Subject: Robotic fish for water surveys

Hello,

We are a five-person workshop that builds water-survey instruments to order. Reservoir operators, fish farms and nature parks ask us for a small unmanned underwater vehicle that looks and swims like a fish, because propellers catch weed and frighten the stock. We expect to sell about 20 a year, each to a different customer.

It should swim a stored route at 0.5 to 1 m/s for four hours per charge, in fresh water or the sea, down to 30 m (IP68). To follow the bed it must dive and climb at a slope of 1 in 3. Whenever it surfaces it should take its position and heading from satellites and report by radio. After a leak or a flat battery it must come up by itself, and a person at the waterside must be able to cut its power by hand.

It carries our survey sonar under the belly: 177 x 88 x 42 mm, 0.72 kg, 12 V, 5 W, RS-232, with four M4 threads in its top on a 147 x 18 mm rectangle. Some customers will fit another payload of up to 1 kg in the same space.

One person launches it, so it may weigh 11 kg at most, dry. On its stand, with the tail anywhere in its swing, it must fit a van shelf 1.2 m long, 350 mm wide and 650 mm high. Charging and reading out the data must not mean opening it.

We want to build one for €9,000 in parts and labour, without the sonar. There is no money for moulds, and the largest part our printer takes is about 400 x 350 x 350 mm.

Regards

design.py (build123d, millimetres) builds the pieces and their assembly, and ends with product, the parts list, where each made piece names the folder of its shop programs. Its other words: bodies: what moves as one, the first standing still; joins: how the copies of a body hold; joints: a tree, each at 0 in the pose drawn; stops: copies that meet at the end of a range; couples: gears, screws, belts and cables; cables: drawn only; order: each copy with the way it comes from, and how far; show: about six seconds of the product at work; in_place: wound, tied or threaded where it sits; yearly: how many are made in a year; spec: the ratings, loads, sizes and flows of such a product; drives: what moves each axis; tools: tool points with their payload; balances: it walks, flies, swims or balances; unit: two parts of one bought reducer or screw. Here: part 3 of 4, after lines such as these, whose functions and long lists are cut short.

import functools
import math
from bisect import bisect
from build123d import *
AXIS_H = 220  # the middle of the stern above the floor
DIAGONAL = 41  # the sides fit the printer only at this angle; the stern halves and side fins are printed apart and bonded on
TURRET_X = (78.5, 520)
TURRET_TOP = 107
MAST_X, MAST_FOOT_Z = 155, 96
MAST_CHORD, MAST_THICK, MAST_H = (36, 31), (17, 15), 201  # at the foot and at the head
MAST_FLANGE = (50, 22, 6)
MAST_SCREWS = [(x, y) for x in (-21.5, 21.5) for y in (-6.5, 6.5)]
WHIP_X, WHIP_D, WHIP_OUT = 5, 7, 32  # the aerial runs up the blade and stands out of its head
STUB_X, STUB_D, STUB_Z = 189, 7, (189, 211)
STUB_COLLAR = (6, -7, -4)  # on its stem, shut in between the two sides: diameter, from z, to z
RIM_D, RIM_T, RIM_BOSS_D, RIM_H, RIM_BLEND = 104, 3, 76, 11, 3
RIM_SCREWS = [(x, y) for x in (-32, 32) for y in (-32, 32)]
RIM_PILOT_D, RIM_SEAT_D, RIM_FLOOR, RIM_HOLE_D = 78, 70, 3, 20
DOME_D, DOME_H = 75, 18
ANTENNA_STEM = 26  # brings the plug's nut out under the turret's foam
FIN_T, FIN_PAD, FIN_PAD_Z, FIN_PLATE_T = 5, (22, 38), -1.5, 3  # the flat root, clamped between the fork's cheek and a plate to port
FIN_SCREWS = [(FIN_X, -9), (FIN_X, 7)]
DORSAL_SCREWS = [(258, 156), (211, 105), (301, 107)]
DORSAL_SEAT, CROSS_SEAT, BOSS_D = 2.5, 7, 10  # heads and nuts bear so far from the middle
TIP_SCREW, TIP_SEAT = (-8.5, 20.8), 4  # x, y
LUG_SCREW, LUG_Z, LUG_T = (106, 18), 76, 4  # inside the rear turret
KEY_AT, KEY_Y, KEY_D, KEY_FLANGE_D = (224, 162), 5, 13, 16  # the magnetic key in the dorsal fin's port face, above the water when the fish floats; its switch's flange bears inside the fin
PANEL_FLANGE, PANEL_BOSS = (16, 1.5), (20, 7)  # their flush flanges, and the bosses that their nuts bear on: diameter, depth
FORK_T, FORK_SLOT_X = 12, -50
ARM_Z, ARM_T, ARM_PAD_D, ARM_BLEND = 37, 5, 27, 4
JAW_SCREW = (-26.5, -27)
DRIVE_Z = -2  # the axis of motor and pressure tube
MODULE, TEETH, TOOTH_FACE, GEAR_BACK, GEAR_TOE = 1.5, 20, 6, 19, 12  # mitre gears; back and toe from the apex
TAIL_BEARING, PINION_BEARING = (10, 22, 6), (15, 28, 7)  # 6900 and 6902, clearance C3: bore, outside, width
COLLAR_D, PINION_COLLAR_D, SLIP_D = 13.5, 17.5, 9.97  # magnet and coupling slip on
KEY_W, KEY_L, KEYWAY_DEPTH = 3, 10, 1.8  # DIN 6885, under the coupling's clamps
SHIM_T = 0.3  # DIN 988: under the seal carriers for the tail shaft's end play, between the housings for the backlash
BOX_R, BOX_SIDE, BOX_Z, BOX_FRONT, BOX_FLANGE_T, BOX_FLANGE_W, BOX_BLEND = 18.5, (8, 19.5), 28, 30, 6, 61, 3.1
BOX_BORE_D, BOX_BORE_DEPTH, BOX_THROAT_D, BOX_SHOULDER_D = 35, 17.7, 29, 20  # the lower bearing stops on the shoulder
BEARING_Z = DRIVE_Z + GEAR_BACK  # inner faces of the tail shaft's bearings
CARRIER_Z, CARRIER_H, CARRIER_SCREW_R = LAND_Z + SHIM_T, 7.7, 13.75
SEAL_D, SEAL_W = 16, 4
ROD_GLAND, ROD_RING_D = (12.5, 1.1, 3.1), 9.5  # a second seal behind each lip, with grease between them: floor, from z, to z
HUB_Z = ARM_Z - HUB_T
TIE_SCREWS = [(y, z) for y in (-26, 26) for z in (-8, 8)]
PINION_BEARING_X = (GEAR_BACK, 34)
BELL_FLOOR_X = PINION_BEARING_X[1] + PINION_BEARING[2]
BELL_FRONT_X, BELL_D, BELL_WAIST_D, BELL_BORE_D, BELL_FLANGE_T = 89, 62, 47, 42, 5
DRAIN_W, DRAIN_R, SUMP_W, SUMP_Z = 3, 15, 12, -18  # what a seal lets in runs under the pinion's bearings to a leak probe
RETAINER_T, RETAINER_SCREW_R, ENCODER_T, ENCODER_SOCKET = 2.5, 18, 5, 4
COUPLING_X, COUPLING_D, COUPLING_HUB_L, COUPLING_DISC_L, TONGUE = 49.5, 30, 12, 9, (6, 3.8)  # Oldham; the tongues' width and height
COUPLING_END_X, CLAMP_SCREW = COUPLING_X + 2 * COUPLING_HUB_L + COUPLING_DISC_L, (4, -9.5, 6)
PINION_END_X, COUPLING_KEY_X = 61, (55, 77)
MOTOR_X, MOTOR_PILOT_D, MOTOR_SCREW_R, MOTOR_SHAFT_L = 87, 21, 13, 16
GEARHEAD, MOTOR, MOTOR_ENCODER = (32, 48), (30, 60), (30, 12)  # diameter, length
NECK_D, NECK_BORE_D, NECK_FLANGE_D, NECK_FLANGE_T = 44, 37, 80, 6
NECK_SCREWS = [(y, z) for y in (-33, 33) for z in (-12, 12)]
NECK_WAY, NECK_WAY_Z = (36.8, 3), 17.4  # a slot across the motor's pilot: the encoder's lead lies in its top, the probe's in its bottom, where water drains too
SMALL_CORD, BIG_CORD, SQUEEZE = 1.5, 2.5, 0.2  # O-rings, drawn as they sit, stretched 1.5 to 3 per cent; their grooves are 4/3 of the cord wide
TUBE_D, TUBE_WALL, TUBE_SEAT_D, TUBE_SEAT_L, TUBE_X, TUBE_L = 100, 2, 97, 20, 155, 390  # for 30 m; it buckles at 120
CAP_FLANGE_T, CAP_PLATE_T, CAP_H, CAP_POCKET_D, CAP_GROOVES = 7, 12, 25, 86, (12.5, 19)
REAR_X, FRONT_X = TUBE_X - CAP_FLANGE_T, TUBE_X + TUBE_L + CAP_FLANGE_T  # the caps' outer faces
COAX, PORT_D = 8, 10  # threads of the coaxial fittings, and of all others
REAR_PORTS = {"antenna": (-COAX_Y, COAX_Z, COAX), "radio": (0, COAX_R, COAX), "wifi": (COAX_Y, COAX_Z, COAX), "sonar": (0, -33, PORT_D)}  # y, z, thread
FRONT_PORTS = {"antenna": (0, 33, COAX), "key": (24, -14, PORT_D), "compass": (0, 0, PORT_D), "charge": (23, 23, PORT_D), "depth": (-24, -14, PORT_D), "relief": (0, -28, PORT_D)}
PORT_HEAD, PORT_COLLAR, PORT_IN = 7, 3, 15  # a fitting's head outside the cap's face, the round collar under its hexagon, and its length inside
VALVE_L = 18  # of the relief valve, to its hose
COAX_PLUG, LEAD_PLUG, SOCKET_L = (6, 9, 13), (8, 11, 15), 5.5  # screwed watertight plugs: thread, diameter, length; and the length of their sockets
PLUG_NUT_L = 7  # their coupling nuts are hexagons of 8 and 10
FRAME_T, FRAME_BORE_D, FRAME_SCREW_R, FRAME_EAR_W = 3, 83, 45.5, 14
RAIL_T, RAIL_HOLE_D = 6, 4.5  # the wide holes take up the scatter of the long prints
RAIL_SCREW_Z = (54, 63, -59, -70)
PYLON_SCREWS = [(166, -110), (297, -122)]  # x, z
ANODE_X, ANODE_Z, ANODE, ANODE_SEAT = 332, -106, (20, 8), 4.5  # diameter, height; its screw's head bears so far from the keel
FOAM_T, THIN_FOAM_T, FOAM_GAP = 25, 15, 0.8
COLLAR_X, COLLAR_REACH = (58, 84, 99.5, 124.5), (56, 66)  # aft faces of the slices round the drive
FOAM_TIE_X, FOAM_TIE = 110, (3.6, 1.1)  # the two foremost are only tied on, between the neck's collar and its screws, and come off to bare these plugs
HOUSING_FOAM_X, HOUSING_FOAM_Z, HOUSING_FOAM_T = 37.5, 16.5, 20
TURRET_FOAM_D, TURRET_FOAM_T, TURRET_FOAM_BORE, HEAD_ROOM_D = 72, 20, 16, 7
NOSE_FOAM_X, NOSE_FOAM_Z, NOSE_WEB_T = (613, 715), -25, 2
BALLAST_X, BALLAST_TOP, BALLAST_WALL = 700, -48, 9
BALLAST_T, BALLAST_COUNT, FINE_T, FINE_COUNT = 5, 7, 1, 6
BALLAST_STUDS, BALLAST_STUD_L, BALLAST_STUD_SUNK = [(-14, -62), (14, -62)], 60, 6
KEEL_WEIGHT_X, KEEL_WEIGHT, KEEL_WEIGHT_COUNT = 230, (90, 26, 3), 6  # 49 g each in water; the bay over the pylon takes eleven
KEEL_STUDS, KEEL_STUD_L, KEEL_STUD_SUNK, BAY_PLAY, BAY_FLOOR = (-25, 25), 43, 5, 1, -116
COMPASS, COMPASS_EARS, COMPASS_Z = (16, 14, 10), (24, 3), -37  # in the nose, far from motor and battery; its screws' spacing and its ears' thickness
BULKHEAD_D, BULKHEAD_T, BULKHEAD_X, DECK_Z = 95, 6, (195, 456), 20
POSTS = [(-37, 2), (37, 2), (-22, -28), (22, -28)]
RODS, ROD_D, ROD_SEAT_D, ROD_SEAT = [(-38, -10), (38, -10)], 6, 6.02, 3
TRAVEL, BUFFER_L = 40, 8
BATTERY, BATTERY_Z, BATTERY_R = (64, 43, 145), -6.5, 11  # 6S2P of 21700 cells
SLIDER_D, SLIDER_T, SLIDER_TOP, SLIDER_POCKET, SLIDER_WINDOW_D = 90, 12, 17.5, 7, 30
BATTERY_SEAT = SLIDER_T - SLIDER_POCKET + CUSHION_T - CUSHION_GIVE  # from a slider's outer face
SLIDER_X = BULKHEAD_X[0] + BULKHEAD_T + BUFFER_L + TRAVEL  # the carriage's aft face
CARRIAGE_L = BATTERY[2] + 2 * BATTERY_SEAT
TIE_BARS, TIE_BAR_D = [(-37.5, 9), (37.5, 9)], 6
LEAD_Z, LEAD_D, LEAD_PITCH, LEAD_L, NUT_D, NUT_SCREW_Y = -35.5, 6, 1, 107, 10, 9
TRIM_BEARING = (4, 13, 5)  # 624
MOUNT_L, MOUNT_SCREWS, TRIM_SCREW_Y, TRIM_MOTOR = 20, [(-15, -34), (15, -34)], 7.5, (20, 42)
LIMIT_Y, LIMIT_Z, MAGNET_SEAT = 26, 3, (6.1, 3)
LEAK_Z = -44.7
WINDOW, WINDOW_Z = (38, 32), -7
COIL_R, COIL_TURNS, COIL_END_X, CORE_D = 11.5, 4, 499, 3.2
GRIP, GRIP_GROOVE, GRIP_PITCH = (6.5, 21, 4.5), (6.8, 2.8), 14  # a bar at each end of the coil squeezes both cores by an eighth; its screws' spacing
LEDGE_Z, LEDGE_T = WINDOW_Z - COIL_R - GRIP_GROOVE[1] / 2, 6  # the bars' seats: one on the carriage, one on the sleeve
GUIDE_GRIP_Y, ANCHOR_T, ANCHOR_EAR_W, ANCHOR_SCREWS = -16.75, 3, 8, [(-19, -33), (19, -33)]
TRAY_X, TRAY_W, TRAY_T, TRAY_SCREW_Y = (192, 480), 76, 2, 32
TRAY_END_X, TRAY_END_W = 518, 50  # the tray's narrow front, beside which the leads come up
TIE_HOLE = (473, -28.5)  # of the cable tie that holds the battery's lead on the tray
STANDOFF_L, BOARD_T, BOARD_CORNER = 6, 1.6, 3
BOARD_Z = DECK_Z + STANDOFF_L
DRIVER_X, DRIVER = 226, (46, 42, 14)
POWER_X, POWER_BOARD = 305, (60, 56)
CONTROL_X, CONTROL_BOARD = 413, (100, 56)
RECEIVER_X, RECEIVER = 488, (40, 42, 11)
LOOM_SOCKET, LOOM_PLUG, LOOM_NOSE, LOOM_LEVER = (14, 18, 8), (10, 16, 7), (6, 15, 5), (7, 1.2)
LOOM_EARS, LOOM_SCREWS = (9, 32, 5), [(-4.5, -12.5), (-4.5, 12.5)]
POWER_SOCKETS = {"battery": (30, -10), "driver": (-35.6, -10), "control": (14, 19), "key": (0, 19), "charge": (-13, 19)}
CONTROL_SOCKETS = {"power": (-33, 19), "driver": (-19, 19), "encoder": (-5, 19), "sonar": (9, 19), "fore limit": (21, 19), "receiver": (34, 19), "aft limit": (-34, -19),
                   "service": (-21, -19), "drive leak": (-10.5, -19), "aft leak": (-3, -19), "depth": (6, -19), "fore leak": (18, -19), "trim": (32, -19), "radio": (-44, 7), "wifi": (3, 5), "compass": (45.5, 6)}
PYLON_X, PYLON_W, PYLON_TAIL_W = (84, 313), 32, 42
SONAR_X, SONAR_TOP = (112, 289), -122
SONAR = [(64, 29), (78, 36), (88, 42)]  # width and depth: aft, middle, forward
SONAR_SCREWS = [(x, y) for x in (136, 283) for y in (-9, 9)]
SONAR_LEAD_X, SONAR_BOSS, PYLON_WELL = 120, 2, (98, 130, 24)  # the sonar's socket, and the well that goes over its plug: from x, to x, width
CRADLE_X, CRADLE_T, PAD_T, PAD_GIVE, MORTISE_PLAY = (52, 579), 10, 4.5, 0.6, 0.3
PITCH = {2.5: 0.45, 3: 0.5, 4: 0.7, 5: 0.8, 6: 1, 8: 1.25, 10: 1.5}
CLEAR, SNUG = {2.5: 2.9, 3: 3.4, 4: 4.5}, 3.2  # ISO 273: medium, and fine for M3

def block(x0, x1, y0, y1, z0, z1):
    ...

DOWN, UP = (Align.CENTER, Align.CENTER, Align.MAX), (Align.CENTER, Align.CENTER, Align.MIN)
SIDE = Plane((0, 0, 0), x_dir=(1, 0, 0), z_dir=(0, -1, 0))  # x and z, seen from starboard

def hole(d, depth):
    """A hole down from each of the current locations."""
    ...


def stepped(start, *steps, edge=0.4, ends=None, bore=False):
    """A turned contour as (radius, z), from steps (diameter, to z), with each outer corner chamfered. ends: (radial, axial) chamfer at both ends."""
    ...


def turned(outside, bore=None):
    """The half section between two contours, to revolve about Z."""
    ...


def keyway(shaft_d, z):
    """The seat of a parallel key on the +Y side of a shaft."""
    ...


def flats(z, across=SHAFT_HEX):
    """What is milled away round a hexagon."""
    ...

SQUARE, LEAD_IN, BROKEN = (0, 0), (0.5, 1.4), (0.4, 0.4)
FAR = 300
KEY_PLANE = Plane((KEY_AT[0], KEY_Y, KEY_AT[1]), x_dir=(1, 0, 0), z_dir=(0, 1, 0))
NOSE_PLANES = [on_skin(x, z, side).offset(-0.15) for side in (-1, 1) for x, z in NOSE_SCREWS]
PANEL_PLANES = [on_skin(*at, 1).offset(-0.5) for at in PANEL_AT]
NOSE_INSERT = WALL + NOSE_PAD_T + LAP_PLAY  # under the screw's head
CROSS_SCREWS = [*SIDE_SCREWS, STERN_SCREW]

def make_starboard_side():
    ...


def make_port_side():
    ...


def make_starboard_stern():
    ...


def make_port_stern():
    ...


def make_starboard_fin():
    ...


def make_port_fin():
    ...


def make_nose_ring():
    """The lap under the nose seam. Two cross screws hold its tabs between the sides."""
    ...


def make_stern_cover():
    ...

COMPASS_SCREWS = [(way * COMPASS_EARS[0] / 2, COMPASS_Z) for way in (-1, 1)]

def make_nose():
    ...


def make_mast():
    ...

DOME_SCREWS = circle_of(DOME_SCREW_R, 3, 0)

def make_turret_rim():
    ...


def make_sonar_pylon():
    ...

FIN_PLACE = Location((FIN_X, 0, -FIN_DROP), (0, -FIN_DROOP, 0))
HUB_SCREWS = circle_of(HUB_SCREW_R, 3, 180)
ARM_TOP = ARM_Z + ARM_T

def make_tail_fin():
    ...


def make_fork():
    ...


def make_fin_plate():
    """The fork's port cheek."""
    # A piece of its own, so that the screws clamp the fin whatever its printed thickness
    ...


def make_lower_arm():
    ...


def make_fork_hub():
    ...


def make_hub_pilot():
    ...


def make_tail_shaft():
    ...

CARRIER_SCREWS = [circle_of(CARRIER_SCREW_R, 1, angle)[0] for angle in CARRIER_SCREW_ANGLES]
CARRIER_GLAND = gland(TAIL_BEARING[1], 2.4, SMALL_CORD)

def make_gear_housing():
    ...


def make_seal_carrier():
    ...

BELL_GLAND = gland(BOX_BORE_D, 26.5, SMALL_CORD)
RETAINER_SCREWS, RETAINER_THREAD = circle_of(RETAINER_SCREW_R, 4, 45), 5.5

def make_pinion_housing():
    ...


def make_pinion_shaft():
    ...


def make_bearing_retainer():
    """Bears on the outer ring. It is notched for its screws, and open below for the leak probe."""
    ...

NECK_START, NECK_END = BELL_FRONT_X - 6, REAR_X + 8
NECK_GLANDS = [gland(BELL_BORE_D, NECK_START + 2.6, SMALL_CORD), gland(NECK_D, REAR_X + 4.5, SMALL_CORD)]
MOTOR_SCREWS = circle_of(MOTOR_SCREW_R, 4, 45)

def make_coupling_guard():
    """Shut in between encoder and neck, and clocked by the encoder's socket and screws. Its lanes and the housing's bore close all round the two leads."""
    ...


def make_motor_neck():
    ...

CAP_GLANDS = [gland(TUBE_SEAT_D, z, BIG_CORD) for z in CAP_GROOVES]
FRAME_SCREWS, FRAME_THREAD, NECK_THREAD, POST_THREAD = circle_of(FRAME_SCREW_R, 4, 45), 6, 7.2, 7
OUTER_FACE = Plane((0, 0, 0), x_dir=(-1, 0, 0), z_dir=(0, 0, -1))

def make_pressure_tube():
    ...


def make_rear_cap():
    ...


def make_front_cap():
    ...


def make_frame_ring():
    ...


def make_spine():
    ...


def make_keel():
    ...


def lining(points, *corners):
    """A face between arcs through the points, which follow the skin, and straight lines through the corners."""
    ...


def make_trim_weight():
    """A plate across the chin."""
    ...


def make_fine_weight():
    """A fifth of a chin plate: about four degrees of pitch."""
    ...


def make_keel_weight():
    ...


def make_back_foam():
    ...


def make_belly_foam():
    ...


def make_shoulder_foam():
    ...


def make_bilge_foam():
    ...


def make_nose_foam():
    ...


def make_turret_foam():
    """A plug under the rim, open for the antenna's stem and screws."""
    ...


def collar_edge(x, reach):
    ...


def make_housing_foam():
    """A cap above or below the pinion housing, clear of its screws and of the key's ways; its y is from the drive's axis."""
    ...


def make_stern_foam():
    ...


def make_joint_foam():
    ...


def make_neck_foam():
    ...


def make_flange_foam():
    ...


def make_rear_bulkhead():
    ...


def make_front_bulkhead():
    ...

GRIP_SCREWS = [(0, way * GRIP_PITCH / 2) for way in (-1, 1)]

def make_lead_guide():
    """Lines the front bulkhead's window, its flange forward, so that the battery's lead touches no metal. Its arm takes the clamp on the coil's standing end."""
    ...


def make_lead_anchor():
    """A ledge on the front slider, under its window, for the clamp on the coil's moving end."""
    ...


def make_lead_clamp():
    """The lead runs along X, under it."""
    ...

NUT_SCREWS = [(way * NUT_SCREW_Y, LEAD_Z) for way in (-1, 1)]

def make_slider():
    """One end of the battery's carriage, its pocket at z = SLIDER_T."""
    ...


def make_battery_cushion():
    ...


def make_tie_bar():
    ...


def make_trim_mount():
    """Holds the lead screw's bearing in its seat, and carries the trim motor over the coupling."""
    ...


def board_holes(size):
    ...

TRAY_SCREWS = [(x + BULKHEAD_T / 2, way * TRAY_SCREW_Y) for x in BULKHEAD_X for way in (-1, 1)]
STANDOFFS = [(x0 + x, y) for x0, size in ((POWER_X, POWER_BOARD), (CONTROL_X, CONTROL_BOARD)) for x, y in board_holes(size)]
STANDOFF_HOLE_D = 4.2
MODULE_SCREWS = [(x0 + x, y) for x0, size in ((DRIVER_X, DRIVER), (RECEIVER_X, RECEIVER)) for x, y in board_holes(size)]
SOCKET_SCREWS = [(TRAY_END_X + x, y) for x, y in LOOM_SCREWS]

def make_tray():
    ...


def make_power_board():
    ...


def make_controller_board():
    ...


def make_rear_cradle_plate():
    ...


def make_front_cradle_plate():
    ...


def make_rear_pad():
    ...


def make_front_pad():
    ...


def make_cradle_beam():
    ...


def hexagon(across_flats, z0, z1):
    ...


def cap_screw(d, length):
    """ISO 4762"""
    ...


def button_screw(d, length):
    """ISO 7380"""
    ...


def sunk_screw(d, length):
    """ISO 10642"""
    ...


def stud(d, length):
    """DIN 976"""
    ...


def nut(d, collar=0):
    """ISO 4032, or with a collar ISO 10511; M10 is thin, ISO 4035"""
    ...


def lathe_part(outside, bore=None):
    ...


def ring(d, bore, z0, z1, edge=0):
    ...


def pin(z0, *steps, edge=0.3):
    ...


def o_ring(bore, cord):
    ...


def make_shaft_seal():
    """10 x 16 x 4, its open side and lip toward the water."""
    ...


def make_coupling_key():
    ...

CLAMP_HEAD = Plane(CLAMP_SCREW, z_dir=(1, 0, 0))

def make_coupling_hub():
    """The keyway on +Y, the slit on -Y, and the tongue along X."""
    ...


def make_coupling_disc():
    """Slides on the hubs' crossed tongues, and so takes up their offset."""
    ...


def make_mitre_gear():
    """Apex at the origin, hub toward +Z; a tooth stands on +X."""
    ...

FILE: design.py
def make_gearhead():
    with BuildPart() as p:
        revolve(turned(stepped(-2, (MOTOR_PILOT_D, 0), GEARHEAD), [(5.03, -2), (5.03, 10), (0, 10), (0, GEARHEAD[1])]), Axis.Z)
        with Locations(OUTER_FACE), Locations(*MOTOR_SCREWS):
            hole(3, 6)
    return p.part


def make_gearhead_shaft():
    with BuildPart() as p:
        revolve(turned(stepped(-MOTOR_SHAFT_L, (SLIP_D, 10), edge=0.3)), Axis.Z)
        extrude(keyway(SLIP_D, COUPLING_KEY_X[1] - MOTOR_X), KEY_W, mode=Mode.SUBTRACT)
    return p.part


def make_tail_encoder():
    """A ring with its socket above, and a flat below, under which the probe's lead passes."""
    with BuildPart() as p:
        add(ring(BELL_BORE_D - 0.8, 17, 0, ENCODER_T, 0.3))
        add(block(-FAR, FAR, -FAR, -COUPLING_D / 2 - 0.5, 0, ENCODER_T), mode=Mode.SUBTRACT)
        add(block(-4, 4, NECK_WAY_Z - 1.5, NECK_WAY_Z + 2, ENCODER_T, ENCODER_T + ENCODER_SOCKET))
        with Locations(*[(x, y, ENCODER_T) for x, y in RETAINER_SCREWS]):
            hole(2.7, ENCODER_T)
    return p.part


def fitting(d, outer):
    """A hull fitting with a hexagon of 12 or 14: the head bears on z = 0 round its O-ring, the thread points to -z."""
    r = d / 2
    with BuildPart() as p:
        revolve(turned([(r - 0.6, -PORT_IN), (r, 0.6 - PORT_IN), (r, 1.15), (r + 2, 1.15), (r + 2, 0), (r + 3, 0), (r + 3, PORT_HEAD), *outer]), Axis.Z)
        extrude(flats(PORT_COLLAR, d + 4), PORT_HEAD - PORT_COLLAR, mode=Mode.SUBTRACT)
    return p.part


def panel_fitting(outer, bore=None):
    """A fitting in the skin: its flange ends at z = 0, and a nut holds it from inside."""
    r, (d, thick) = PORT_D / 2, PANEL_FLANGE
    return lathe_part([(r - 0.6, -PORT_IN), (r, 0.6 - PORT_IN), (r, -thick), (d / 2, -thick), (d / 2, 0), *outer], bore and [(bore / 2, -PORT_IN), (bore / 2, outer[-1][1])])


def make_anode():
    with BuildPart() as p:
        revolve(turned(stepped(0, ANODE, ends=(SQUARE, (1.5, 1.5))), stepped(0, (CLEAR[3], ANODE_SEAT), (6.5, ANODE[1]), edge=0, bore=True)), Axis.Z)
    return p.part


def socket(plug, z):
    """The threaded nose that a plug is screwed over, as a turned contour."""
    return stepped(z, (plug[0], z + SOCKET_L), ends=(SQUARE, BROKEN))


def screwed_plug(thread_d, d, length):
    with BuildPart() as p:
        revolve(turned(stepped(0, (d, PLUG_NUT_L), (thread_d, length), edge=0.4), [(thread_d / 2, 0), (thread_d / 2, SOCKET_L + 0.5), (0, SOCKET_L + 0.5), (0, length)]), Axis.Z)
        extrude(flats(0, d - 1), PLUG_NUT_L, mode=Mode.SUBTRACT)
    return p.part


def make_loom_socket():
    """Its mouth at x = 0, its base on z = 0. The plug's lever hooks behind the barb on its back."""
    (length, width, height), (deep, wide, high) = LOOM_SOCKET, LOOM_NOSE
    with BuildPart() as p:
        for long, across, thick in (LOOM_SOCKET, LOOM_EARS):
            add(block(-long, 0, -across / 2, across / 2, 0, thick))
        add(block(-deep - 0.2, 0, -wide / 2 - 0.1, wide / 2 + 0.1, (height - high) / 2 - 0.1, (height + high) / 2 + 0.1), mode=Mode.SUBTRACT)
        with BuildSketch(SIDE):
            Polygon((-3.5, height), (-1, height), (-3, height + 0.7), (-3.5, height + 0.7), align=None)
        extrude(amount=2, both=True)
        with Locations(*[(x, y, LOOM_EARS[2]) for x, y in LOOM_SCREWS]):
            hole(3, LOOM_EARS[2])
    return p.part


def make_loom_plug():
    """Its lever rocks on a web: a thumb on the tail lifts the hook by 1, over the barb's 0.7."""
    middle, under = LOOM_SOCKET[2] / 2, LOOM_SOCKET[2] + 1.1
    over, body, tail = under + LOOM_LEVER[1], middle + LOOM_PLUG[2] / 2, LOOM_PLUG[0]
    with BuildPart() as p:
        for (length, width, height), start in ((LOOM_NOSE, -LOOM_NOSE[0]), (LOOM_PLUG, 0)):
            add(block(start, start + length, -width / 2, width / 2, middle - height / 2, middle + height / 2))
        with BuildSketch(SIDE):
            Polygon((-6, under), (-4.4, under - 1), (-3.6, under - 1), (-3.6, under), (1.2, under), (1.2, body), (2, body), (2, under), (tail, under),
                    (tail, over + 1), (tail - 4, over + 1), (tail - 5, over), (-6, over), align=None)
        extrude(amount=LOOM_LEVER[0] / 2, both=True)
    return p.part


def make_compass():
    with BuildPart() as p:
        with BuildSketch():
            RectangleRounded(COMPASS_EARS[0] + 8, COMPASS[1], 3)
            with Locations(*[(x, 0) for x, _ in COMPASS_SCREWS]):
                Circle(CLEAR[3] / 2, mode=Mode.SUBTRACT)
        extrude(amount=COMPASS_EARS[1])
        with BuildSketch():
            RectangleRounded(*COMPASS[:2], 2)
        extrude(amount=COMPASS[2])
    return p.part


def make_antenna():
    with BuildPart() as p:
        with BuildSketch(Plane.XZ):
            top, seat = RIM_H - RIM_FLOOR + DOME_H, RIM_H - RIM_FLOOR
            with BuildLine():
                Polyline((0, top), (0, -ANTENNA_STEM), (5, -ANTENNA_STEM), (5, 0), (RIM_SEAT_D / 2 - 0.6, 0), (RIM_SEAT_D / 2 - 0.1, 0.5), (RIM_SEAT_D / 2 - 0.1, seat + 0.2), (DOME_D / 2, seat + 0.2), (DOME_D / 2, top - 3))
                TangentArc((0, top), (DOME_D / 2, top - 3), tangent=(1, 0))
            make_face()
            fillet(vertices().filter_by(lambda v: math.dist((v.X, v.Y), (DOME_D / 2, top - 3)) < 0.1), 10)
        revolve(axis=Axis.Z)
        revolve(turned(socket(COAX_PLUG, ANTENNA_STEM)).rotate(Axis.X, 180), Axis.Z)
        with Locations(*[Plane((x, y, 0), z_dir=(0, 0, -1)) for x, y in DOME_SCREWS]):
            hole(3, 7)
    return p.part


def aerial(z0, *steps):
    with BuildPart() as p:
        revolve(turned(stepped(z0, *steps, edge=0)), Axis.Z)
        fillet(p.edges().sort_by(Axis.Z)[-1], 3)
    return p.part


def make_sonar():
    with BuildPart() as p:
        for x, (width, depth) in zip((SONAR_X[0], sum(SONAR_X) / 2, SONAR_X[1]), SONAR):
            with BuildSketch(Plane.YZ.offset(x)):
                with Locations((0, -depth / 2)):
                    RectangleRounded(width, depth, 11)
        loft()
        chamfer(p.faces().sort_by(Axis.X)[0].edges() + p.faces().sort_by(Axis.X)[-1].edges(), 2)
        with Locations(*SONAR_SCREWS):
            hole(4, 8)
        with Locations((SONAR_LEAD_X, 0)):
            Cylinder(LEAD_PLUG[1] / 2, SONAR_BOSS, align=UP)
            add(lathe_part(socket(LEAD_PLUG, SONAR_BOSS)))
    return p.part


def make_battery():
    with BuildPart() as p:
        with BuildSketch():
            RectangleRounded(*BATTERY[:2], BATTERY_R)
        extrude(amount=BATTERY[2])
        chamfer(p.edges().filter_by(Axis.Z, reverse=True), 0.8)
    return p.part


def make_lead_nut():
    with BuildPart() as p:
        with BuildSketch():
            SlotOverall(2 * NUT_SCREW_Y + 8, 11)
            with Locations((-NUT_SCREW_Y, 0), (NUT_SCREW_Y, 0)):
                Circle(1.6, mode=Mode.SUBTRACT)
        extrude(amount=3)
        Cylinder(NUT_D / 2, SLIDER_T, align=DOWN)
        with Locations((0, 0, 3)):
            hole(LEAD_D + 0.05, SLIDER_T + 3)
    return p.part


def make_trim_motor():
    with BuildPart() as p:
        revolve(turned(stepped(-2, (7, 0), (TRIM_MOTOR[0], 16), (TRIM_MOTOR[0] - 1, 36), (TRIM_MOTOR[0], TRIM_MOTOR[1])), [(2.03, -2), (2.03, 5), (0, 5), (0, TRIM_MOTOR[1])]), Axis.Z)
        with Locations(OUTER_FACE), Locations((-TRIM_SCREW_Y, 0), (TRIM_SCREW_Y, 0)):
            hole(2.5, 4.5)
    return p.part


def module(size, fins):
    """A cased unit with four M3 threads in its base."""
    with BuildPart() as p:
        with BuildSketch():
            RectangleRounded(*size[:2], 3)
        extrude(amount=size[2])
        chamfer(p.edges().group_by(Axis.Z)[-1], 1)
        with Locations(OUTER_FACE), Locations(*board_holes(size)):
            hole(3, 6)
        if fins:
            with Locations((0, 0, size[2])), GridLocations(0, 5, 1, fins):
                Box(size[0], 2.5, 3, align=DOWN, mode=Mode.SUBTRACT)
    return p.part


POST_L = BULKHEAD_X[0] - REAR_X - CAP_PLATE_T


def make_post():
    with BuildPart() as p:
        add(hexagon(5.5, 0, POST_L))
        Cylinder(1.5, 6, align=DOWN)
        with Locations((0, 0, POST_L)):
            hole(3, 8)
    return p.part


ROD_X = BULKHEAD_X[0] + BULKHEAD_T - ROD_SEAT
ROD_L = BULKHEAD_X[1] + ROD_SEAT - ROD_X


def make_guide_rod():
    with BuildPart() as p:
        revolve(turned(stepped(0, (ROD_D, ROD_L))), Axis.Z)
        with Locations(OUTER_FACE, Plane.XY.offset(ROD_L)):
            hole(3, 9)
    return p.part


def make_leak_probe():
    with BuildPart() as p:
        Box(10, 4, 2, align=UP)
    return p.part


def make_cable_tie():
    """Round the tray's edge and the battery's twin lead, and through the tray. x is across the tray, y up from its underside."""
    edge, hole_side, top = -TRAY_W / 2, TIE_HOLE[1] - 0.5, 8.7
    with BuildPart() as p:
        with BuildSketch():
            loop = Polygon((edge, 0), (hole_side, 0), (hole_side, top), (edge + 2.1, top), (edge, TRAY_T), align=None)
            offset(amount=1)
            add(loop, mode=Mode.SUBTRACT)
            with Locations((hole_side + 1, top - 2)):
                Rectangle(4, 4, align=(Align.MIN, Align.CENTER))
        extrude(amount=1.25, both=True)
    return p.part


def make_foam_tie():
    """Round both halves of the neck's foam, its head below."""
    (width, thick), reach = FOAM_TIE, COLLAR_REACH[1]
    with BuildSketch() as loop:
        add(lining(collar_edge(COLLAR_X[2], reach), (0, reach), (0, -reach)))
        mirror(about=Plane.YZ)
    with BuildPart() as p:
        with BuildSketch():
            offset(loop.sketch, amount=thick)
            add(loop.sketch, mode=Mode.SUBTRACT)
            with Locations((0, -reach)):
                Rectangle(8, 5, align=(Align.CENTER, Align.MAX))
        extrude(amount=width / 2, both=True)
    return p.part

# ---------------------------------------------------------------- Places


def fish(x=0, y=0, z=0, way=(0, 0, 1), x_dir=None):
    """A place in the fish's frame, with the piece's z along way."""
    return Plane((x, y, AXIS_H + z), x_dir=x_dir or ((0, 1, 0) if way[0] else (1, 0, 0)), z_dir=way).location


FORE, AFT, PORT, STARBOARD, ABOVE, BELOW = (1, 0, 0), (-1, 0, 0), (0, 1, 0), (0, -1, 0), (0, 0, 1), (0, 0, -1)


def fore(x=0, y=0, z=0):
    """A place from the tube's axis, the piece's z forward and its y up."""
    return fish(x, y, DRIVE_Z + z, FORE)


def aft(x=0, y=0, z=0):
    return fish(x, y, DRIVE_Z + z, AFT, STARBOARD)


def deck(x=0, y=0, z=0, way=ABOVE):
    return fish(x, y, DRIVE_Z + z, way)


def slabs(y, thickness):
    """To starboard and to port, from so far off the middle outward."""
    return [fish(0, at, 0, STARBOARD) for at in (-y, y + thickness)]


def collars(x, thickness):
    return [fish(x + thickness, 0, 0, AFT, STARBOARD), fish(x, 0, 0, FORE)]


def key_seat(shaft_d, z):
    return Plane((0, shaft_d / 2 - KEYWAY_DEPTH, z), x_dir=(0, 0, 1), z_dir=(0, 1, 0)).location


ENDS = [fish(), fish(way=BELOW)]  # the tail shaft's upper and lower end
PINION = fore() * Rot(0, 0, 180 / TEETH)  # half a tooth round, into mesh
CROSSED = PINION * Rot(0, 0, 90)  # the motor's side of the coupling
COUPLING_HUBS = [PINION * Pos(0, 0, COUPLING_X), CROSSED * Location((0, 0, COUPLING_END_X), (0, 180, 0))]
CARRIAGE_FRONT = SLIDER_X + CARRIAGE_L
MOUNT_X = BULKHEAD_X[1] + BULKHEAD_T
JOURNAL_X = MOUNT_X - TRIM_BEARING[2]
FORK_FACE = FORK_T / 2
REAR, FRONT = ({name: place(x, y, z) for name, (y, z, _) in ports.items()} for place, x, ports in ((aft, REAR_X, REAR_PORTS), (fore, FRONT_X, FRONT_PORTS)))
COAX_CONNECTORS, CONNECTORS = [REAR["antenna"], REAR["radio"], REAR["wifi"], FRONT["antenna"]], [REAR["sonar"], FRONT["key"], FRONT["compass"], FRONT["charge"]]
FITTINGS = [FRONT[name] for name in ("depth", "relief")]
PANELS = [fish() * plane.location for plane in PANEL_PLANES]
ANTENNA_SOCKET_Z = TURRET_TOP + RIM_FLOOR - ANTENNA_STEM
LOOM = deck(TRAY_END_X, 0, DECK_Z, BELOW)
LEAD_CLAMPS = [deck(CARRIAGE_FRONT + GRIP[0] / 2, 0, LEDGE_Z), deck(COIL_END_X, GUIDE_GRIP_Y, LEDGE_Z) * Rot(0, 0, 90)]
CHIN_STACK_X = BALLAST_X - FINE_T * FINE_COUNT - BALLAST_T * BALLAST_COUNT
KEEL_STACK_Z = BAY_FLOOR + KEEL_WEIGHT[2] * KEEL_WEIGHT_COUNT
LUGS = [(LUG_SCREW[0], way * LUG_SCREW[1]) for way in (-1, 1)]
TIPS = [(TIP_SCREW[0], way * TIP_SCREW[1]) for way in (-1, 1)]
MAST_FEET = [(MAST_X + x, y) for x, y in sorted(MAST_SCREWS, key=lambda at: at[1])]
RIM_FEET = [(x + u, v) for x in TURRET_X for u, v in sorted(RIM_SCREWS, key=lambda at: at[1])]

if __name__ == "__main__":
    cap_3x8, cap_3x10, cap_3x12, cap_4x12 = cap_screw(3, 8), cap_screw(3, 10), cap_screw(3, 12), cap_screw(4, 12)
    button_3x6, button_3x8, insert_2, insert_3, insert_4 = button_screw(3, 6), button_screw(3, 8), ring(3.5, 2.5, -4, 0), ring(4, 3, -5, 0), ring(5, 4, -6, 0)
    tail_bearings, pinion_bearings = [end * Pos(0, 0, BEARING_Z) for end in ENDS], [fore(x) for x in PINION_BEARING_X]
    carriers = [end * Pos(0, 0, CARRIER_Z) for end in ENDS]
    caps = [fore(REAR_X), aft(FRONT_X)]
    sliders = [fore(SLIDER_X), aft(CARRIAGE_FRONT)]

    def copies(piece, places):
        return [place * piece for place in places]

    assembly = Compound(children=[
        # Cradle
        Plane.YZ.offset(CRADLE_X[0] - CRADLE_T / 2).location * make_rear_cradle_plate(),  # Rear cradle plate-1
        Plane.YZ.offset(CRADLE_X[1] - CRADLE_T / 2).location * make_front_cradle_plate(),  # Front cradle plate-1
        Location((sum(CRADLE_X) / 2, CRADLE_T / 2, 0), (90, 0, 0)) * make_cradle_beam(),  # Cradle beam-1
        Plane.YZ.offset(CRADLE_X[0] - CRADLE_T / 2).location * make_rear_pad(),  # Rear pad-1
        Plane.YZ.offset(CRADLE_X[1] - CRADLE_T / 2).location * make_front_pad(),  # Front pad-1
        # Fairing
        fish() * Rot(0, 0, -DIAGONAL) * make_starboard_side(),  # Starboard side-1
        fish() * Rot(0, 0, DIAGONAL) * make_port_side(),  # Port side-1
        fish() * make_starboard_stern(),  # Starboard stern-1
        fish() * make_port_stern(),  # Port stern-1
        fish() * make_starboard_fin(),  # Starboard fin-1
        fish() * make_port_fin(),  # Port fin-1
        fish() * make_nose_ring(),  # Nose ring-1
        fish() * make_stern_cover(),  # Stern cover-1
        fish() * make_nose(),  # Nose-1
        *copies(cap_screw(3, 20), [fish(x, -CROSS_SEAT, z, STARBOARD) for x, z in CROSS_SCREWS]),  # Cross screw
        *copies(button_3x8, [fish(x, -DORSAL_SEAT, z, STARBOARD) for x, z in DORSAL_SCREWS]),  # Dorsal screw
        *copies(nut(3, 1.6), [fish(x, CROSS_SEAT, z, PORT) for x, z in CROSS_SCREWS]),  # Cross nut
        *copies(nut(3), [fish(x, DORSAL_SEAT, z, PORT) for x, z in DORSAL_SCREWS]),  # Dorsal nut
        *copies(insert_3, [fish() * p.offset(-NOSE_INSERT).location for p in NOSE_PLANES]),  # Nose insert
        *copies(sunk_screw(3, 10), [fish() * p.location for p in NOSE_PLANES]),  # Nose screw
        *copies(insert_3, [fish(*at, LUG_Z) for at in LUGS]),  # Lug insert
        *copies(cap_3x8, [fish(*at, LUG_Z + LUG_T) for at in LUGS]),  # Lug screw
        *copies(insert_2, [fish(*at) for at in TIPS]),  # Tip insert
        *copies(cap_screw(2.5, 8), [fish(*at, TIP_SEAT) for at in TIPS]),  # Tip screw
        # Mast, turrets and belly unit
        fish(MAST_X, 0, MAST_FOOT_Z) * make_mast(),  # Mast-1
        fish(MAST_X + WHIP_X, 0, MAST_FOOT_Z) * aerial(-SOCKET_L, (COAX_PLUG[0], 0), (WHIP_D, MAST_H + WHIP_OUT)),  # Mast aerial-1
        *copies(insert_3, [fish(*at, MAST_FOOT_Z) for at in MAST_FEET]),  # Mast insert
        *copies(button_screw(3, 10), [fish(*at, MAST_FOOT_Z + MAST_FLANGE[2]) for at in MAST_FEET]),  # Mast screw
        fish(STUB_X, 0, STUB_Z[0]) * aerial(-10, (4, STUB_COLLAR[1]), STUB_COLLAR[::2], (4, 0), (STUB_D, STUB_Z[1] - STUB_Z[0])),  # Stub aerial-1
        *copies(make_turret_rim(), [fish(x, 0, TURRET_TOP) for x in TURRET_X]),  # Turret rim
        *copies(make_antenna(), [fish(x, 0, TURRET_TOP + RIM_FLOOR) for x in TURRET_X]),  # Antenna
        *copies(cap_3x10, [fish(x + u, v, TURRET_TOP - 2, BELOW) for x in TURRET_X for u, v in DOME_SCREWS]),  # Antenna screw
        *copies(insert_4, [fish(*at, TURRET_TOP) for at in RIM_FEET]),  # Rim insert
        *copies(button_screw(4, 8), [fish(*at, TURRET_TOP + RIM_T) for at in RIM_FEET]),  # Rim screw
        fish() * make_sonar_pylon(),  # Sonar pylon-1
        fish(0, 0, SONAR_TOP) * make_sonar(),  # Sonar-1
        *copies(cap_screw(4, 10), [fish(*at, SONAR_TOP + 4) for at in SONAR_SCREWS]),  # Sonar screw
        *copies(button_screw(4, 40), [fish(x, -PYLON_W / 2, z, STARBOARD) for x, z in PYLON_SCREWS]),  # Pylon screw
        *copies(nut(4, 1.8), [fish(x, PYLON_W / 2, z, PORT) for x, z in PYLON_SCREWS]),  # Pylon nut
        fish() * KEY_PLANE.location * lathe_part(stepped(-6.9, (KEY_FLANGE_D, 2.2 - KEY_Y), (KEY_D, -0.1)), [(0, -6.9), (0, -3.5), (5.05, -3.5), (5.05, -0.1)]),  # Key switch-1
        fish() * KEY_PLANE.location * pin(-3.5, (10, 0), (6, 3), (10, 6)),  # Magnet key-1
        PANELS[0] * panel_fitting([(7, 0), (7, 8), (6, 9)]),  # Charging socket-1
        PANELS[1] * panel_fitting([(2.5, 0), (2.5, 4), (3, 4), (2.2, 8)], 2.5),  # Vacuum nipple-1
        *copies(nut(PORT_D), [at * Location((0, 0, -PANEL_BOSS[1]), (180, 0, 0)) for at in PANELS]),  # Panel nut
        # Tail
        fish() * FIN_PLACE * make_tail_fin(),  # Tail fin-1
        fish() * make_fork(),  # Fork-1
        fish(0, FIN_T / 2 + FIN_PLATE_T, 0, STARBOARD) * make_fin_plate(),  # Fin plate-1
        fish() * make_lower_arm(),  # Lower arm-1
        *copies(button_screw(3, 16), [fish(x, -FORK_FACE, z, STARBOARD) for x, z in FIN_SCREWS]),  # Fin screw
        *copies(nut(3, 1.6), [fish(x, FIN_T / 2 + FIN_PLATE_T, z, PORT) for x, z in FIN_SCREWS]),  # Fin nut
        fish(JAW_SCREW[0], -FORK_FACE, JAW_SCREW[1], STARBOARD) * button_screw(3, 12),  # Jaw screw-1
        *copies(make_fork_hub(), [end * Pos(0, 0, HUB_Z) for end in ENDS]),  # Fork hub
        *copies(make_hub_pilot(), [end * Pos(0, 0, ARM_Z) for end in ENDS]),  # Hub pilot
        *copies(cap_3x8, [end * Pos(0, 0, ARM_Z + 1.6) for end in ENDS]),  # Shaft end screw
        *copies(button_screw(3, 10), [end * Pos(x, y, ARM_TOP) for end in ENDS for x, y in HUB_SCREWS]),  # Arm screw
        # Tail drive
        fish() * make_tail_shaft(),  # Tail shaft-1
        fish() * make_gear_housing(),  # Gear housing-1
        *copies(make_mitre_gear(), [deck(), PINION]),  # Mitre gear
        *copies(ring(13.8, TAIL_BEARING[0], 0, TAIL_BEARING[2], 0.3), tail_bearings),  # Bearing inner ring
        *copies(ring(TAIL_BEARING[1], 14.4, 0, TAIL_BEARING[2], 0.3), tail_bearings),  # Bearing outer ring
        *copies(ring(TAIL_BEARING[1] - 0.2, 16, -SHIM_T, 0), carriers),  # Shim
        *copies(make_seal_carrier(), carriers),  # Seal carrier
        *copies(make_shaft_seal(), [at * Pos(0, 0, CARRIER_H - SEAL_W) for at in carriers]),  # Shaft seal
        *copies(o_ring(ROD_RING_D, SMALL_CORD), [at * Pos(0, 0, sum(ROD_GLAND[1:]) / 2) for at in carriers]),  # Shaft O-ring
        *copies(o_ring(CARRIER_GLAND[0], SMALL_CORD), [at * Pos(0, 0, sum(CARRIER_GLAND[1:]) / 2) for at in carriers]),  # Carrier O-ring
        *copies(sunk_screw(2.5, 8), [at * Pos(x, y, CARRIER_H) for at in carriers for x, y in CARRIER_SCREWS]),  # Carrier screw
        fore() * make_pinion_housing(),  # Pinion housing-1
        fore(sum(BELL_GLAND[1:]) / 2) * o_ring(BELL_GLAND[0], SMALL_CORD),  # Housing O-ring-1
        fore(BOX_FRONT) * ring(45, BOX_BORE_D, 0, SHIM_T),  # Housing shim-1
        PINION * make_pinion_shaft(),  # Pinion shaft-1
        *copies(ring(19.2, PINION_BEARING[0], 0, PINION_BEARING[2], 0.3), pinion_bearings),  # Pinion bearing inner ring
        *copies(ring(PINION_BEARING[1], 19.8, 0, PINION_BEARING[2], 0.3), pinion_bearings),  # Pinion bearing outer ring
        fore(BELL_FLOOR_X) * make_bearing_retainer(),  # Bearing retainer-1
        fore(BELL_FLOOR_X + RETAINER_T) * make_tail_encoder(),  # Tail encoder-1
        fore(BELL_FLOOR_X) * lathe_part(stepped(0, (13, 2), (16, 7), edge=0.2), stepped(0, (10, 7), edge=0.2, bore=True)),  # Encoder magnet-1
        *copies(cap_screw(2.5, 12), [fore(BELL_FLOOR_X + RETAINER_T + ENCODER_T, *at) for at in RETAINER_SCREWS]),  # Retainer screw
        *copies(make_coupling_key(), [place * key_seat(SLIP_D, x) for place, x in zip((PINION, CROSSED), COUPLING_KEY_X)]),  # Coupling key
        *copies(make_coupling_hub(), COUPLING_HUBS),  # Coupling hub
        *copies(cap_4x12, [hub * CLAMP_HEAD.location for hub in COUPLING_HUBS]),  # Coupling screw
        PINION * Pos(0, 0, COUPLING_X + COUPLING_HUB_L) * make_coupling_disc(),  # Coupling disc-1
        fore() * make_coupling_guard(),  # Coupling guard-1
        fore() * make_motor_neck(),  # Motor neck-1
        fore(sum(NECK_GLANDS[0][1:]) / 2) * o_ring(NECK_GLANDS[0][0], SMALL_CORD),  # Neck aft O-ring-1
        fore(sum(NECK_GLANDS[1][1:]) / 2) * o_ring(NECK_GLANDS[1][0], SMALL_CORD),  # Neck fore O-ring-1
        fore(MOTOR_X) * make_gearhead(),  # Gearhead-1
        CROSSED * Pos(0, 0, MOTOR_X) * make_gearhead_shaft(),  # Gearhead shaft-1
        fore(MOTOR_X + GEARHEAD[1]) * pin(0, MOTOR, edge=1),  # Tail motor-1
        fore(MOTOR_X + GEARHEAD[1] + MOTOR[1]) * pin(0, MOTOR_ENCODER, edge=1),  # Motor encoder-1
        *copies(sunk_screw(3, 8), [aft(NECK_START, *at) for at in MOTOR_SCREWS]),  # Motor screw
        *copies(cap_screw(4, 75), [aft(BOX_FRONT - BOX_FLANGE_T, *at) for at in TIE_SCREWS]),  # Housing screw
        *copies(button_screw(4, 12), [aft(REAR_X - NECK_FLANGE_T, *at) for at in NECK_SCREWS]),  # Neck screw
        # Pressure hull and frame
        fore(TUBE_X) * make_pressure_tube(),  # Pressure tube-1
        caps[0] * make_rear_cap(),  # Rear cap-1
        caps[1] * make_front_cap(),  # Front cap-1
        *copies(o_ring(CAP_GLANDS[0][0], BIG_CORD), [cap * Pos(0, 0, z) for cap in caps for z in CAP_GROOVES]),  # Cap O-ring
        *copies(fitting(PORT_D, socket(LEAD_PLUG, PORT_HEAD)), CONNECTORS),  # Hull connector
        *copies(fitting(COAX, socket(COAX_PLUG, PORT_HEAD)), COAX_CONNECTORS),  # Coax connector
        FITTINGS[0] * fitting(PORT_D, [(4, PORT_HEAD), (4, 9), (1.5, 9), (1.5, 8)]),  # Depth sensor-1
        FITTINGS[1] * fitting(PORT_D, [(4, PORT_HEAD), (4, 9), (6.5, 9), (6.5, 13), (6, 13.5), (4, 13.5), (4, VALVE_L)]),  # Relief valve-1
        *copies(o_ring(PORT_D, SMALL_CORD), [at * Pos(0, 0, 0.6) for at in CONNECTORS + FITTINGS]),  # Port O-ring
        *copies(o_ring(COAX, SMALL_CORD), [at * Pos(0, 0, 0.6) for at in COAX_CONNECTORS]),  # Coax O-ring
        *copies(screwed_plug(*LEAD_PLUG), [*[at * Pos(0, 0, PORT_HEAD) for at in CONNECTORS], fish(SONAR_LEAD_X, 0, SONAR_TOP + SONAR_BOSS)]),  # Lead plug
        *copies(screwed_plug(*COAX_PLUG), [*[at * Pos(0, 0, PORT_HEAD) for at in COAX_CONNECTORS], *[fish(x, 0, ANTENNA_SOCKET_Z, BELOW) for x in TURRET_X], fish(MAST_X + WHIP_X, 0, MAST_FOOT_Z, BELOW)]),  # Coax plug
        *copies(make_frame_ring(), [aft(REAR_X), fore(FRONT_X)]),  # Frame ring
        *copies(cap_3x8, [place(x, *at) for place, x in ((aft, REAR_X - FRAME_T), (fore, FRONT_X + FRAME_T)) for at in FRAME_SCREWS]),  # Frame screw
        fish(0, RAIL_T / 2, 0, STARBOARD) * make_spine(),  # Spine-1
        fish(0, RAIL_T / 2, 0, STARBOARD) * make_keel(),  # Keel-1
        *copies(cap_3x10, [fish(x, 0, z, way) for x, way in ((REAR_X - FRAME_T, AFT), (FRONT_X + FRAME_T, FORE)) for z in RAIL_SCREW_Z]),  # Rail screw
        fish(ANODE_X, 0, ANODE_Z, BELOW) * make_anode(),  # Anode-1
        fish(ANODE_X, 0, ANODE_Z - ANODE_SEAT, BELOW) * cap_3x10,  # Anode screw-1
        # Buoyancy
        *copies(make_fine_weight(), [fish(BALLAST_X - FINE_T * (k + 1), way=FORE) for k in range(FINE_COUNT)]),  # Fine weight
        *copies(make_trim_weight(), [fish(CHIN_STACK_X + BALLAST_T * k, way=FORE) for k in reversed(range(BALLAST_COUNT))]),  # Trim weight
        *copies(insert_4, [fish(BALLAST_X, *at, AFT) for at in BALLAST_STUDS]),  # Weight insert
        *copies(stud(4, BALLAST_STUD_L), [fish(BALLAST_X + BALLAST_STUD_SUNK, *at, FORE) for at in BALLAST_STUDS]),  # Weight stud
        *copies(nut(4, 1.8), [fish(CHIN_STACK_X, *at, AFT) for at in BALLAST_STUDS]),  # Weight nut
        *copies(make_keel_weight(), [fish(KEEL_WEIGHT_X, 0, BAY_FLOOR + KEEL_WEIGHT[2] * k) for k in range(KEEL_WEIGHT_COUNT)]),  # Keel weight
        *copies(insert_3, [fish(KEEL_WEIGHT_X + x, 0, BAY_FLOOR) for x in KEEL_STUDS]),  # Keel insert
        *copies(stud(3, KEEL_STUD_L), [fish(KEEL_WEIGHT_X + x, 0, BAY_FLOOR - KEEL_STUD_SUNK, BELOW) for x in KEEL_STUDS]),  # Keel stud
        *copies(nut(3, 1.6), [fish(KEEL_WEIGHT_X + x, 0, KEEL_STACK_Z) for x in KEEL_STUDS]),  # Keel nut
        *copies(make_back_foam(), slabs(RAIL_T / 2, FOAM_T)),  # Back foam
        *copies(make_belly_foam(), slabs(RAIL_T / 2, FOAM_T)),  # Belly foam
        *copies(make_shoulder_foam(), slabs(RAIL_T / 2 + FOAM_T, THIN_FOAM_T)),  # Shoulder foam
        *copies(make_bilge_foam(), slabs(RAIL_T / 2 + FOAM_T, THIN_FOAM_T)),  # Bilge foam
        *copies(make_nose_foam(), slabs(NOSE_WEB_T / 2, FOAM_T)),  # Nose foam
        *copies(make_turret_foam(), [fish(x, 0, TURRET_TOP - 2 - TURRET_FOAM_T) for x in TURRET_X]),  # Turret foam
        *copies(make_housing_foam(), [fore(HOUSING_FOAM_X), fore(HOUSING_FOAM_X) * Rot(0, 0, 180)]),  # Housing foam
        *copies(make_stern_foam(), collars(COLLAR_X[0], FOAM_T)),  # Stern foam
        *copies(make_joint_foam(), collars(COLLAR_X[1], THIN_FOAM_T)),  # Joint foam
        *copies(make_neck_foam(), collars(COLLAR_X[2], FOAM_T)),  # Neck foam
        *copies(make_flange_foam(), collars(COLLAR_X[3], THIN_FOAM_T)),  # Flange foam
        fish(FOAM_TIE_X, way=FORE) * make_foam_tie(),  # Foam tie-1
        # Chassis and pitch trim
        *copies(make_post(), [fore(REAR_X + CAP_PLATE_T, *at) for at in POSTS]),  # Post
        fore(BULKHEAD_X[0]) * make_rear_bulkhead(),  # Rear bulkhead-1
        aft(MOUNT_X) * make_front_bulkhead(),  # Front bulkhead-1
        *copies(cap_3x12, [fore(BULKHEAD_X[0] + BULKHEAD_T, *at) for at in POSTS]),  # Post screw
        *copies(make_guide_rod(), [fore(ROD_X, *at) for at in RODS]),  # Guide rod
        *copies(cap_3x10, [place(x, *at) for place, x in ((aft, BULKHEAD_X[0]), (fore, MOUNT_X)) for at in RODS]),  # Rod screw
        *copies(ring(10, ROD_D - 0.2, 0, BUFFER_L, 0.3), [place(x, *at) for place, x in ((fore, BULKHEAD_X[0] + BULKHEAD_T), (aft, BULKHEAD_X[1])) for at in RODS]),  # Buffer
        *copies(pin(-12, (7, -BULKHEAD_T), (5, 6)), [fore(BULKHEAD_X[0] + BULKHEAD_T, -LIMIT_Y, LIMIT_Z), aft(BULKHEAD_X[1], LIMIT_Y, LIMIT_Z)]),  # Limit switch
        *copies(make_slider(), sliders),  # Slider
        *copies(pin(0, (6, 3), edge=0.2), [at * Pos(-LIMIT_Y, LIMIT_Z, SLIDER_T - SLIDER_POCKET - MAGNET_SEAT[1]) for at in sliders]),  # Limit magnet
        *copies(make_battery_cushion(), [at * Pos(0, BATTERY_Z, SLIDER_T - SLIDER_POCKET) for at in sliders]),  # Battery cushion
        fore(SLIDER_X + BATTERY_SEAT, 0, BATTERY_Z) * make_battery(),  # Battery-1
        *copies(make_tie_bar(), [fore(SLIDER_X + SLIDER_T, *at) for at in TIE_BARS]),  # Tie bar
        *copies(cap_screw(3, 20), [place(x, *at) for place, x in ((aft, SLIDER_X), (fore, CARRIAGE_FRONT)) for at in TIE_BARS]),  # Tie screw
        fore(CARRIAGE_FRONT, 0, LEAD_Z) * make_lead_nut(),  # Lead nut-1
        *copies(cap_3x12, [fore(CARRIAGE_FRONT + 3, *at) for at in NUT_SCREWS]),  # Nut screw
        fore(JOURNAL_X, 0, LEAD_Z) * pin(-LEAD_L, (LEAD_D, 0), (TRIM_BEARING[0], 13)),  # Lead screw-1
        fore(JOURNAL_X, 0, LEAD_Z) * ring(6.9, TRIM_BEARING[0], 0, TRIM_BEARING[2], 0.2),  # Trim bearing inner ring-1
        fore(JOURNAL_X, 0, LEAD_Z) * ring(TRIM_BEARING[1], 7.4, 0, TRIM_BEARING[2], 0.3),  # Trim bearing outer ring-1
        fore(MOUNT_X, 0, LEAD_Z) * lathe_part(stepped(0, (6.5, 0.8), (9, 16), edge=0.2), stepped(0, (4, 16), edge=0.2, bore=True)),  # Trim coupling-1
        fore(MOUNT_X, 0, LEAD_Z) * make_trim_mount(),  # Trim mount-1
        *copies(cap_3x8, [fore(MOUNT_X + 3, *at) for at in MOUNT_SCREWS]),  # Mount screw
        fore(MOUNT_X + MOUNT_L, 0, LEAD_Z) * make_trim_motor(),  # Trim motor-1
        fore(MOUNT_X + MOUNT_L, 0, LEAD_Z) * pin(-11.5, (4, 5)),  # Trim motor shaft-1
        *copies(cap_screw(2.5, 6), [aft(MOUNT_X + MOUNT_L - 3, way * TRIM_SCREW_Y, LEAD_Z) for way in (-1, 1)]),  # Trim motor screw
        *copies(make_leak_probe(), [fore(MOUNT_X, 0, LEAK_Z), aft(BULKHEAD_X[0], 0, LEAK_Z), fore(BELL_FLOOR_X, 0, SUMP_Z)]),  # Leak probe
        fore(BULKHEAD_X[1], 0, WINDOW_Z) * make_lead_guide(),  # Lead guide-1
        fore(CARRIAGE_FRONT) * make_lead_anchor(),  # Lead anchor-1
        *copies(cap_3x12, [fore(CARRIAGE_FRONT + ANCHOR_T, *at) for at in ANCHOR_SCREWS]),  # Anchor screw
        *copies(make_lead_clamp(), LEAD_CLAMPS),  # Lead clamp
        *copies(insert_2, [clamp * Pos(*at) for clamp in LEAD_CLAMPS for at in GRIP_SCREWS]),  # Clamp insert
        *copies(cap_screw(2.5, 8), [clamp * Pos(*at, GRIP[2]) for clamp in LEAD_CLAMPS for at in GRIP_SCREWS]),  # Clamp screw
        # Electronics
        deck(z=DECK_Z) * make_tray(),  # Tray-1
        *copies(button_3x8, [deck(*at, DECK_Z + TRAY_T) for at in TRAY_SCREWS]),  # Tray screw
        fore(TIE_HOLE[0], 0, DECK_Z) * make_cable_tie(),  # Cable tie-1
        *copies(ring(STANDOFF_HOLE_D, 3, 0, STANDOFF_L), [deck(*at, DECK_Z) for at in STANDOFFS]),  # Standoff
        deck(POWER_X, 0, BOARD_Z) * make_power_board(),  # Power board-1
        deck(CONTROL_X, 0, BOARD_Z) * make_controller_board(),  # Controller board-1
        *copies(button_3x6, [deck(*at, BOARD_Z + BOARD_T) for at in STANDOFFS]),  # Board screw
        deck(DRIVER_X, 0, DECK_Z + TRAY_T) * module(DRIVER, 5),  # Servo driver-1
        deck(RECEIVER_X, 0, DECK_Z + TRAY_T) * module(RECEIVER, 0),  # Satellite receiver-1
        *copies(button_3x6, [deck(*at, DECK_Z, BELOW) for at in MODULE_SCREWS]),  # Module screw
        LOOM * make_loom_socket(),  # Loom socket-1
        LOOM * make_loom_plug(),  # Loom plug-1
        *copies(button_3x6, [deck(*at, DECK_Z + TRAY_T) for at in SOCKET_SCREWS]),  # Socket screw
        fish(BALLAST_X, 0, COMPASS_Z, AFT) * make_compass(),  # Compass-1
        *copies(insert_3, [fish(BALLAST_X, *at, AFT) for at in COMPASS_SCREWS]),  # Compass insert
        *copies(cap_3x8, [fish(BALLAST_X - COMPASS_EARS[1], *at, AFT) for at in COMPASS_SCREWS]),  # Compass screw
    ])


# ---------------------------------------------------------------- The product

YELLOW, ALUMINIUM, STAINLESS = "#f2b705 paint", "aluminium 6061-T6", "stainless steel 316"


def made(material, finish, *names):
    return {name: {"folder": name.lower().replace(" ", "_"), "material": material, "finish": finish} for name in names}


def screws(size, *names, finish="stainless steel"):
    return {name: {"bought": size, "material": STAINLESS, "finish": finish} for name in names}


def bought(what, material, finish, grams=None, threads=()):
    return {"bought": what, "material": material, "finish": finish, **({"grams": grams} if grams else {}), **({"threads": list(threads)} if threads else {})}


def rubber(what):
    return bought(what, "rubber FKM", "black rubber")

def thread(d, x, y, z0, z1, male=False, pitch=None):
    return {"male": male, "d": d, "pitch": pitch or PITCH[d], "from": [x, y, z0], "to": [x, y, z1]}


def each(name, *numbers):
    """each("Post", 4) gives the first four copies, each("Post", 2, 3) the second and third."""
    return [f"{name}-{n}" for n in (range(1, numbers[0] + 1) if len(numbers) == 1 else numbers)]


def put(names, way=None, travel=30):
    names = [n if n[0] == "@" or n[-1].isdigit() else n + "-1" for n in ([names] if isinstance(names, str) else names)]
    return {"put": names, "from": list(way), "travel": travel} if way else {"put": names}


def group(name, *steps):
    return {"group": name, "steps": list(steps)}


def bearing(name, n):
    return [f"{name} inner ring-{n}", f"{name} outer ring-{n}"]


def cable(d, finish, *corners):
    """A lead on the hull, through these corners (from the tube's axis), each rounded to a little over three diameters."""
    spots = [Vector(x, y, z + AXIS_H + DRIVE_Z) for x, y, z in corners]
    ways = [(b - a).normalized() for a, b in zip(spots, spots[1:])]
    through = [(spots[0], ways[0])]
    for spot, before, after in zip(spots[1:], ways, ways[1:]):
        cut = 3.3 * d * math.tan(math.radians(before.get_angle(after)) / 2)
        through += [(spot - before * cut, before), (spot + after * cut, after)]
    through.append((spots[-1], ways[-1]))
    through = [p for p, last in zip(through, [None] + through) if not last or (p[0] - last[0]).length > 0.5]
    return {"d": d, "finish": finish, "through": [["hull", [round(v, 1) for v in at], [round(v, 3) for v in way]] for at, way in through]}


LANE_Z, PLUG_Z = 42, BOARD_Z + BOARD_T + 3  # leads run under the tube's crown, and drop into their sockets


def drop(x0, sockets, name):
    x, y = sockets[name]
    return [(x0 + x, y, LANE_Z - 2), (x0 + x, y, PLUG_Z)]


def lane(y, x0, x1):
    return [(x0, y, LANE_Z), (x1, y, LANE_Z)]


control, power = functools.partial(drop, CONTROL_X, CONTROL_SOCKETS), functools.partial(drop, POWER_X, POWER_SOCKETS)
REAR_IN, FRONT_IN = REAR_X + PORT_IN, FRONT_X - PORT_IN
REAR_COAX, REAR_LEAD, FRONT_COAX, FRONT_LEAD = (x + way * (PORT_HEAD + plug[2]) for x, way in ((REAR_X, -1), (FRONT_X, 1)) for plug in (COAX_PLUG, LEAD_PLUG))  # the plugs' backs
DRIVER_AFT, DRIVER_FORE, RECEIVER_TOP = DRIVER_X - DRIVER[0] / 2, DRIVER_X + DRIVER[0] / 2, DECK_Z + TRAY_T + RECEIVER[2]
ANTENNA_PLUG_Z, AERIAL_X = ANTENNA_SOCKET_Z - COAX_PLUG[2] - DRIVE_Z, MAST_X + WHIP_X
KEY_LEAD = [(KEY_AT[0], 0, z - DRIVE_Z) for z in (KEY_AT[1] - KEY_FLANGE_D / 2, 90)]  # down inside the dorsal fin
PANEL_LEADS = [[tuple(plane.offset(-n).origin - Vector(0, 0, DRIVE_Z)) for n in (PORT_IN, PORT_IN + 17)] for plane in PANEL_PLANES]
LOOM_AFT, LOOM_FORE, LOOM_Z = TRAY_END_X - LOOM_SOCKET[0], TRAY_END_X + LOOM_PLUG[0], DECK_Z - LOOM_SOCKET[2] / 2
LOOM_WAYS = {"antenna": 6, "compass": 3, "depth": 0, "key": -3, "charge": -6}  # y of each lead in socket and plug


def rear_port(name, *stations):
    return [(x, *REAR_PORTS[name][:2]) for x in stations]


def front_port(name, *stations):
    return [(x, *FRONT_PORTS[name][:2]) for x in stations]


def pigtail(d, finish, name, *bight):
    """From a fitting to the loom's plug. It lies in a bight behind the cap, and lets the cap stand 70 off the tube while a hand works the plug."""
    return cable(d, finish, *front_port(name, FRONT_IN, bight[0]), *bight[1:-1], (bight[-1], LOOM_WAYS[name], LOOM_Z), (LOOM_FORE, LOOM_WAYS[name], LOOM_Z))


def riser(name, x, y):
    """From the loom's socket to port, under the tray, to where the lead turns up."""
    return [(LOOM_AFT, LOOM_WAYS[name], LOOM_Z), (x, LOOM_WAYS[name], LOOM_Z), (x, y, LOOM_Z - 1)]
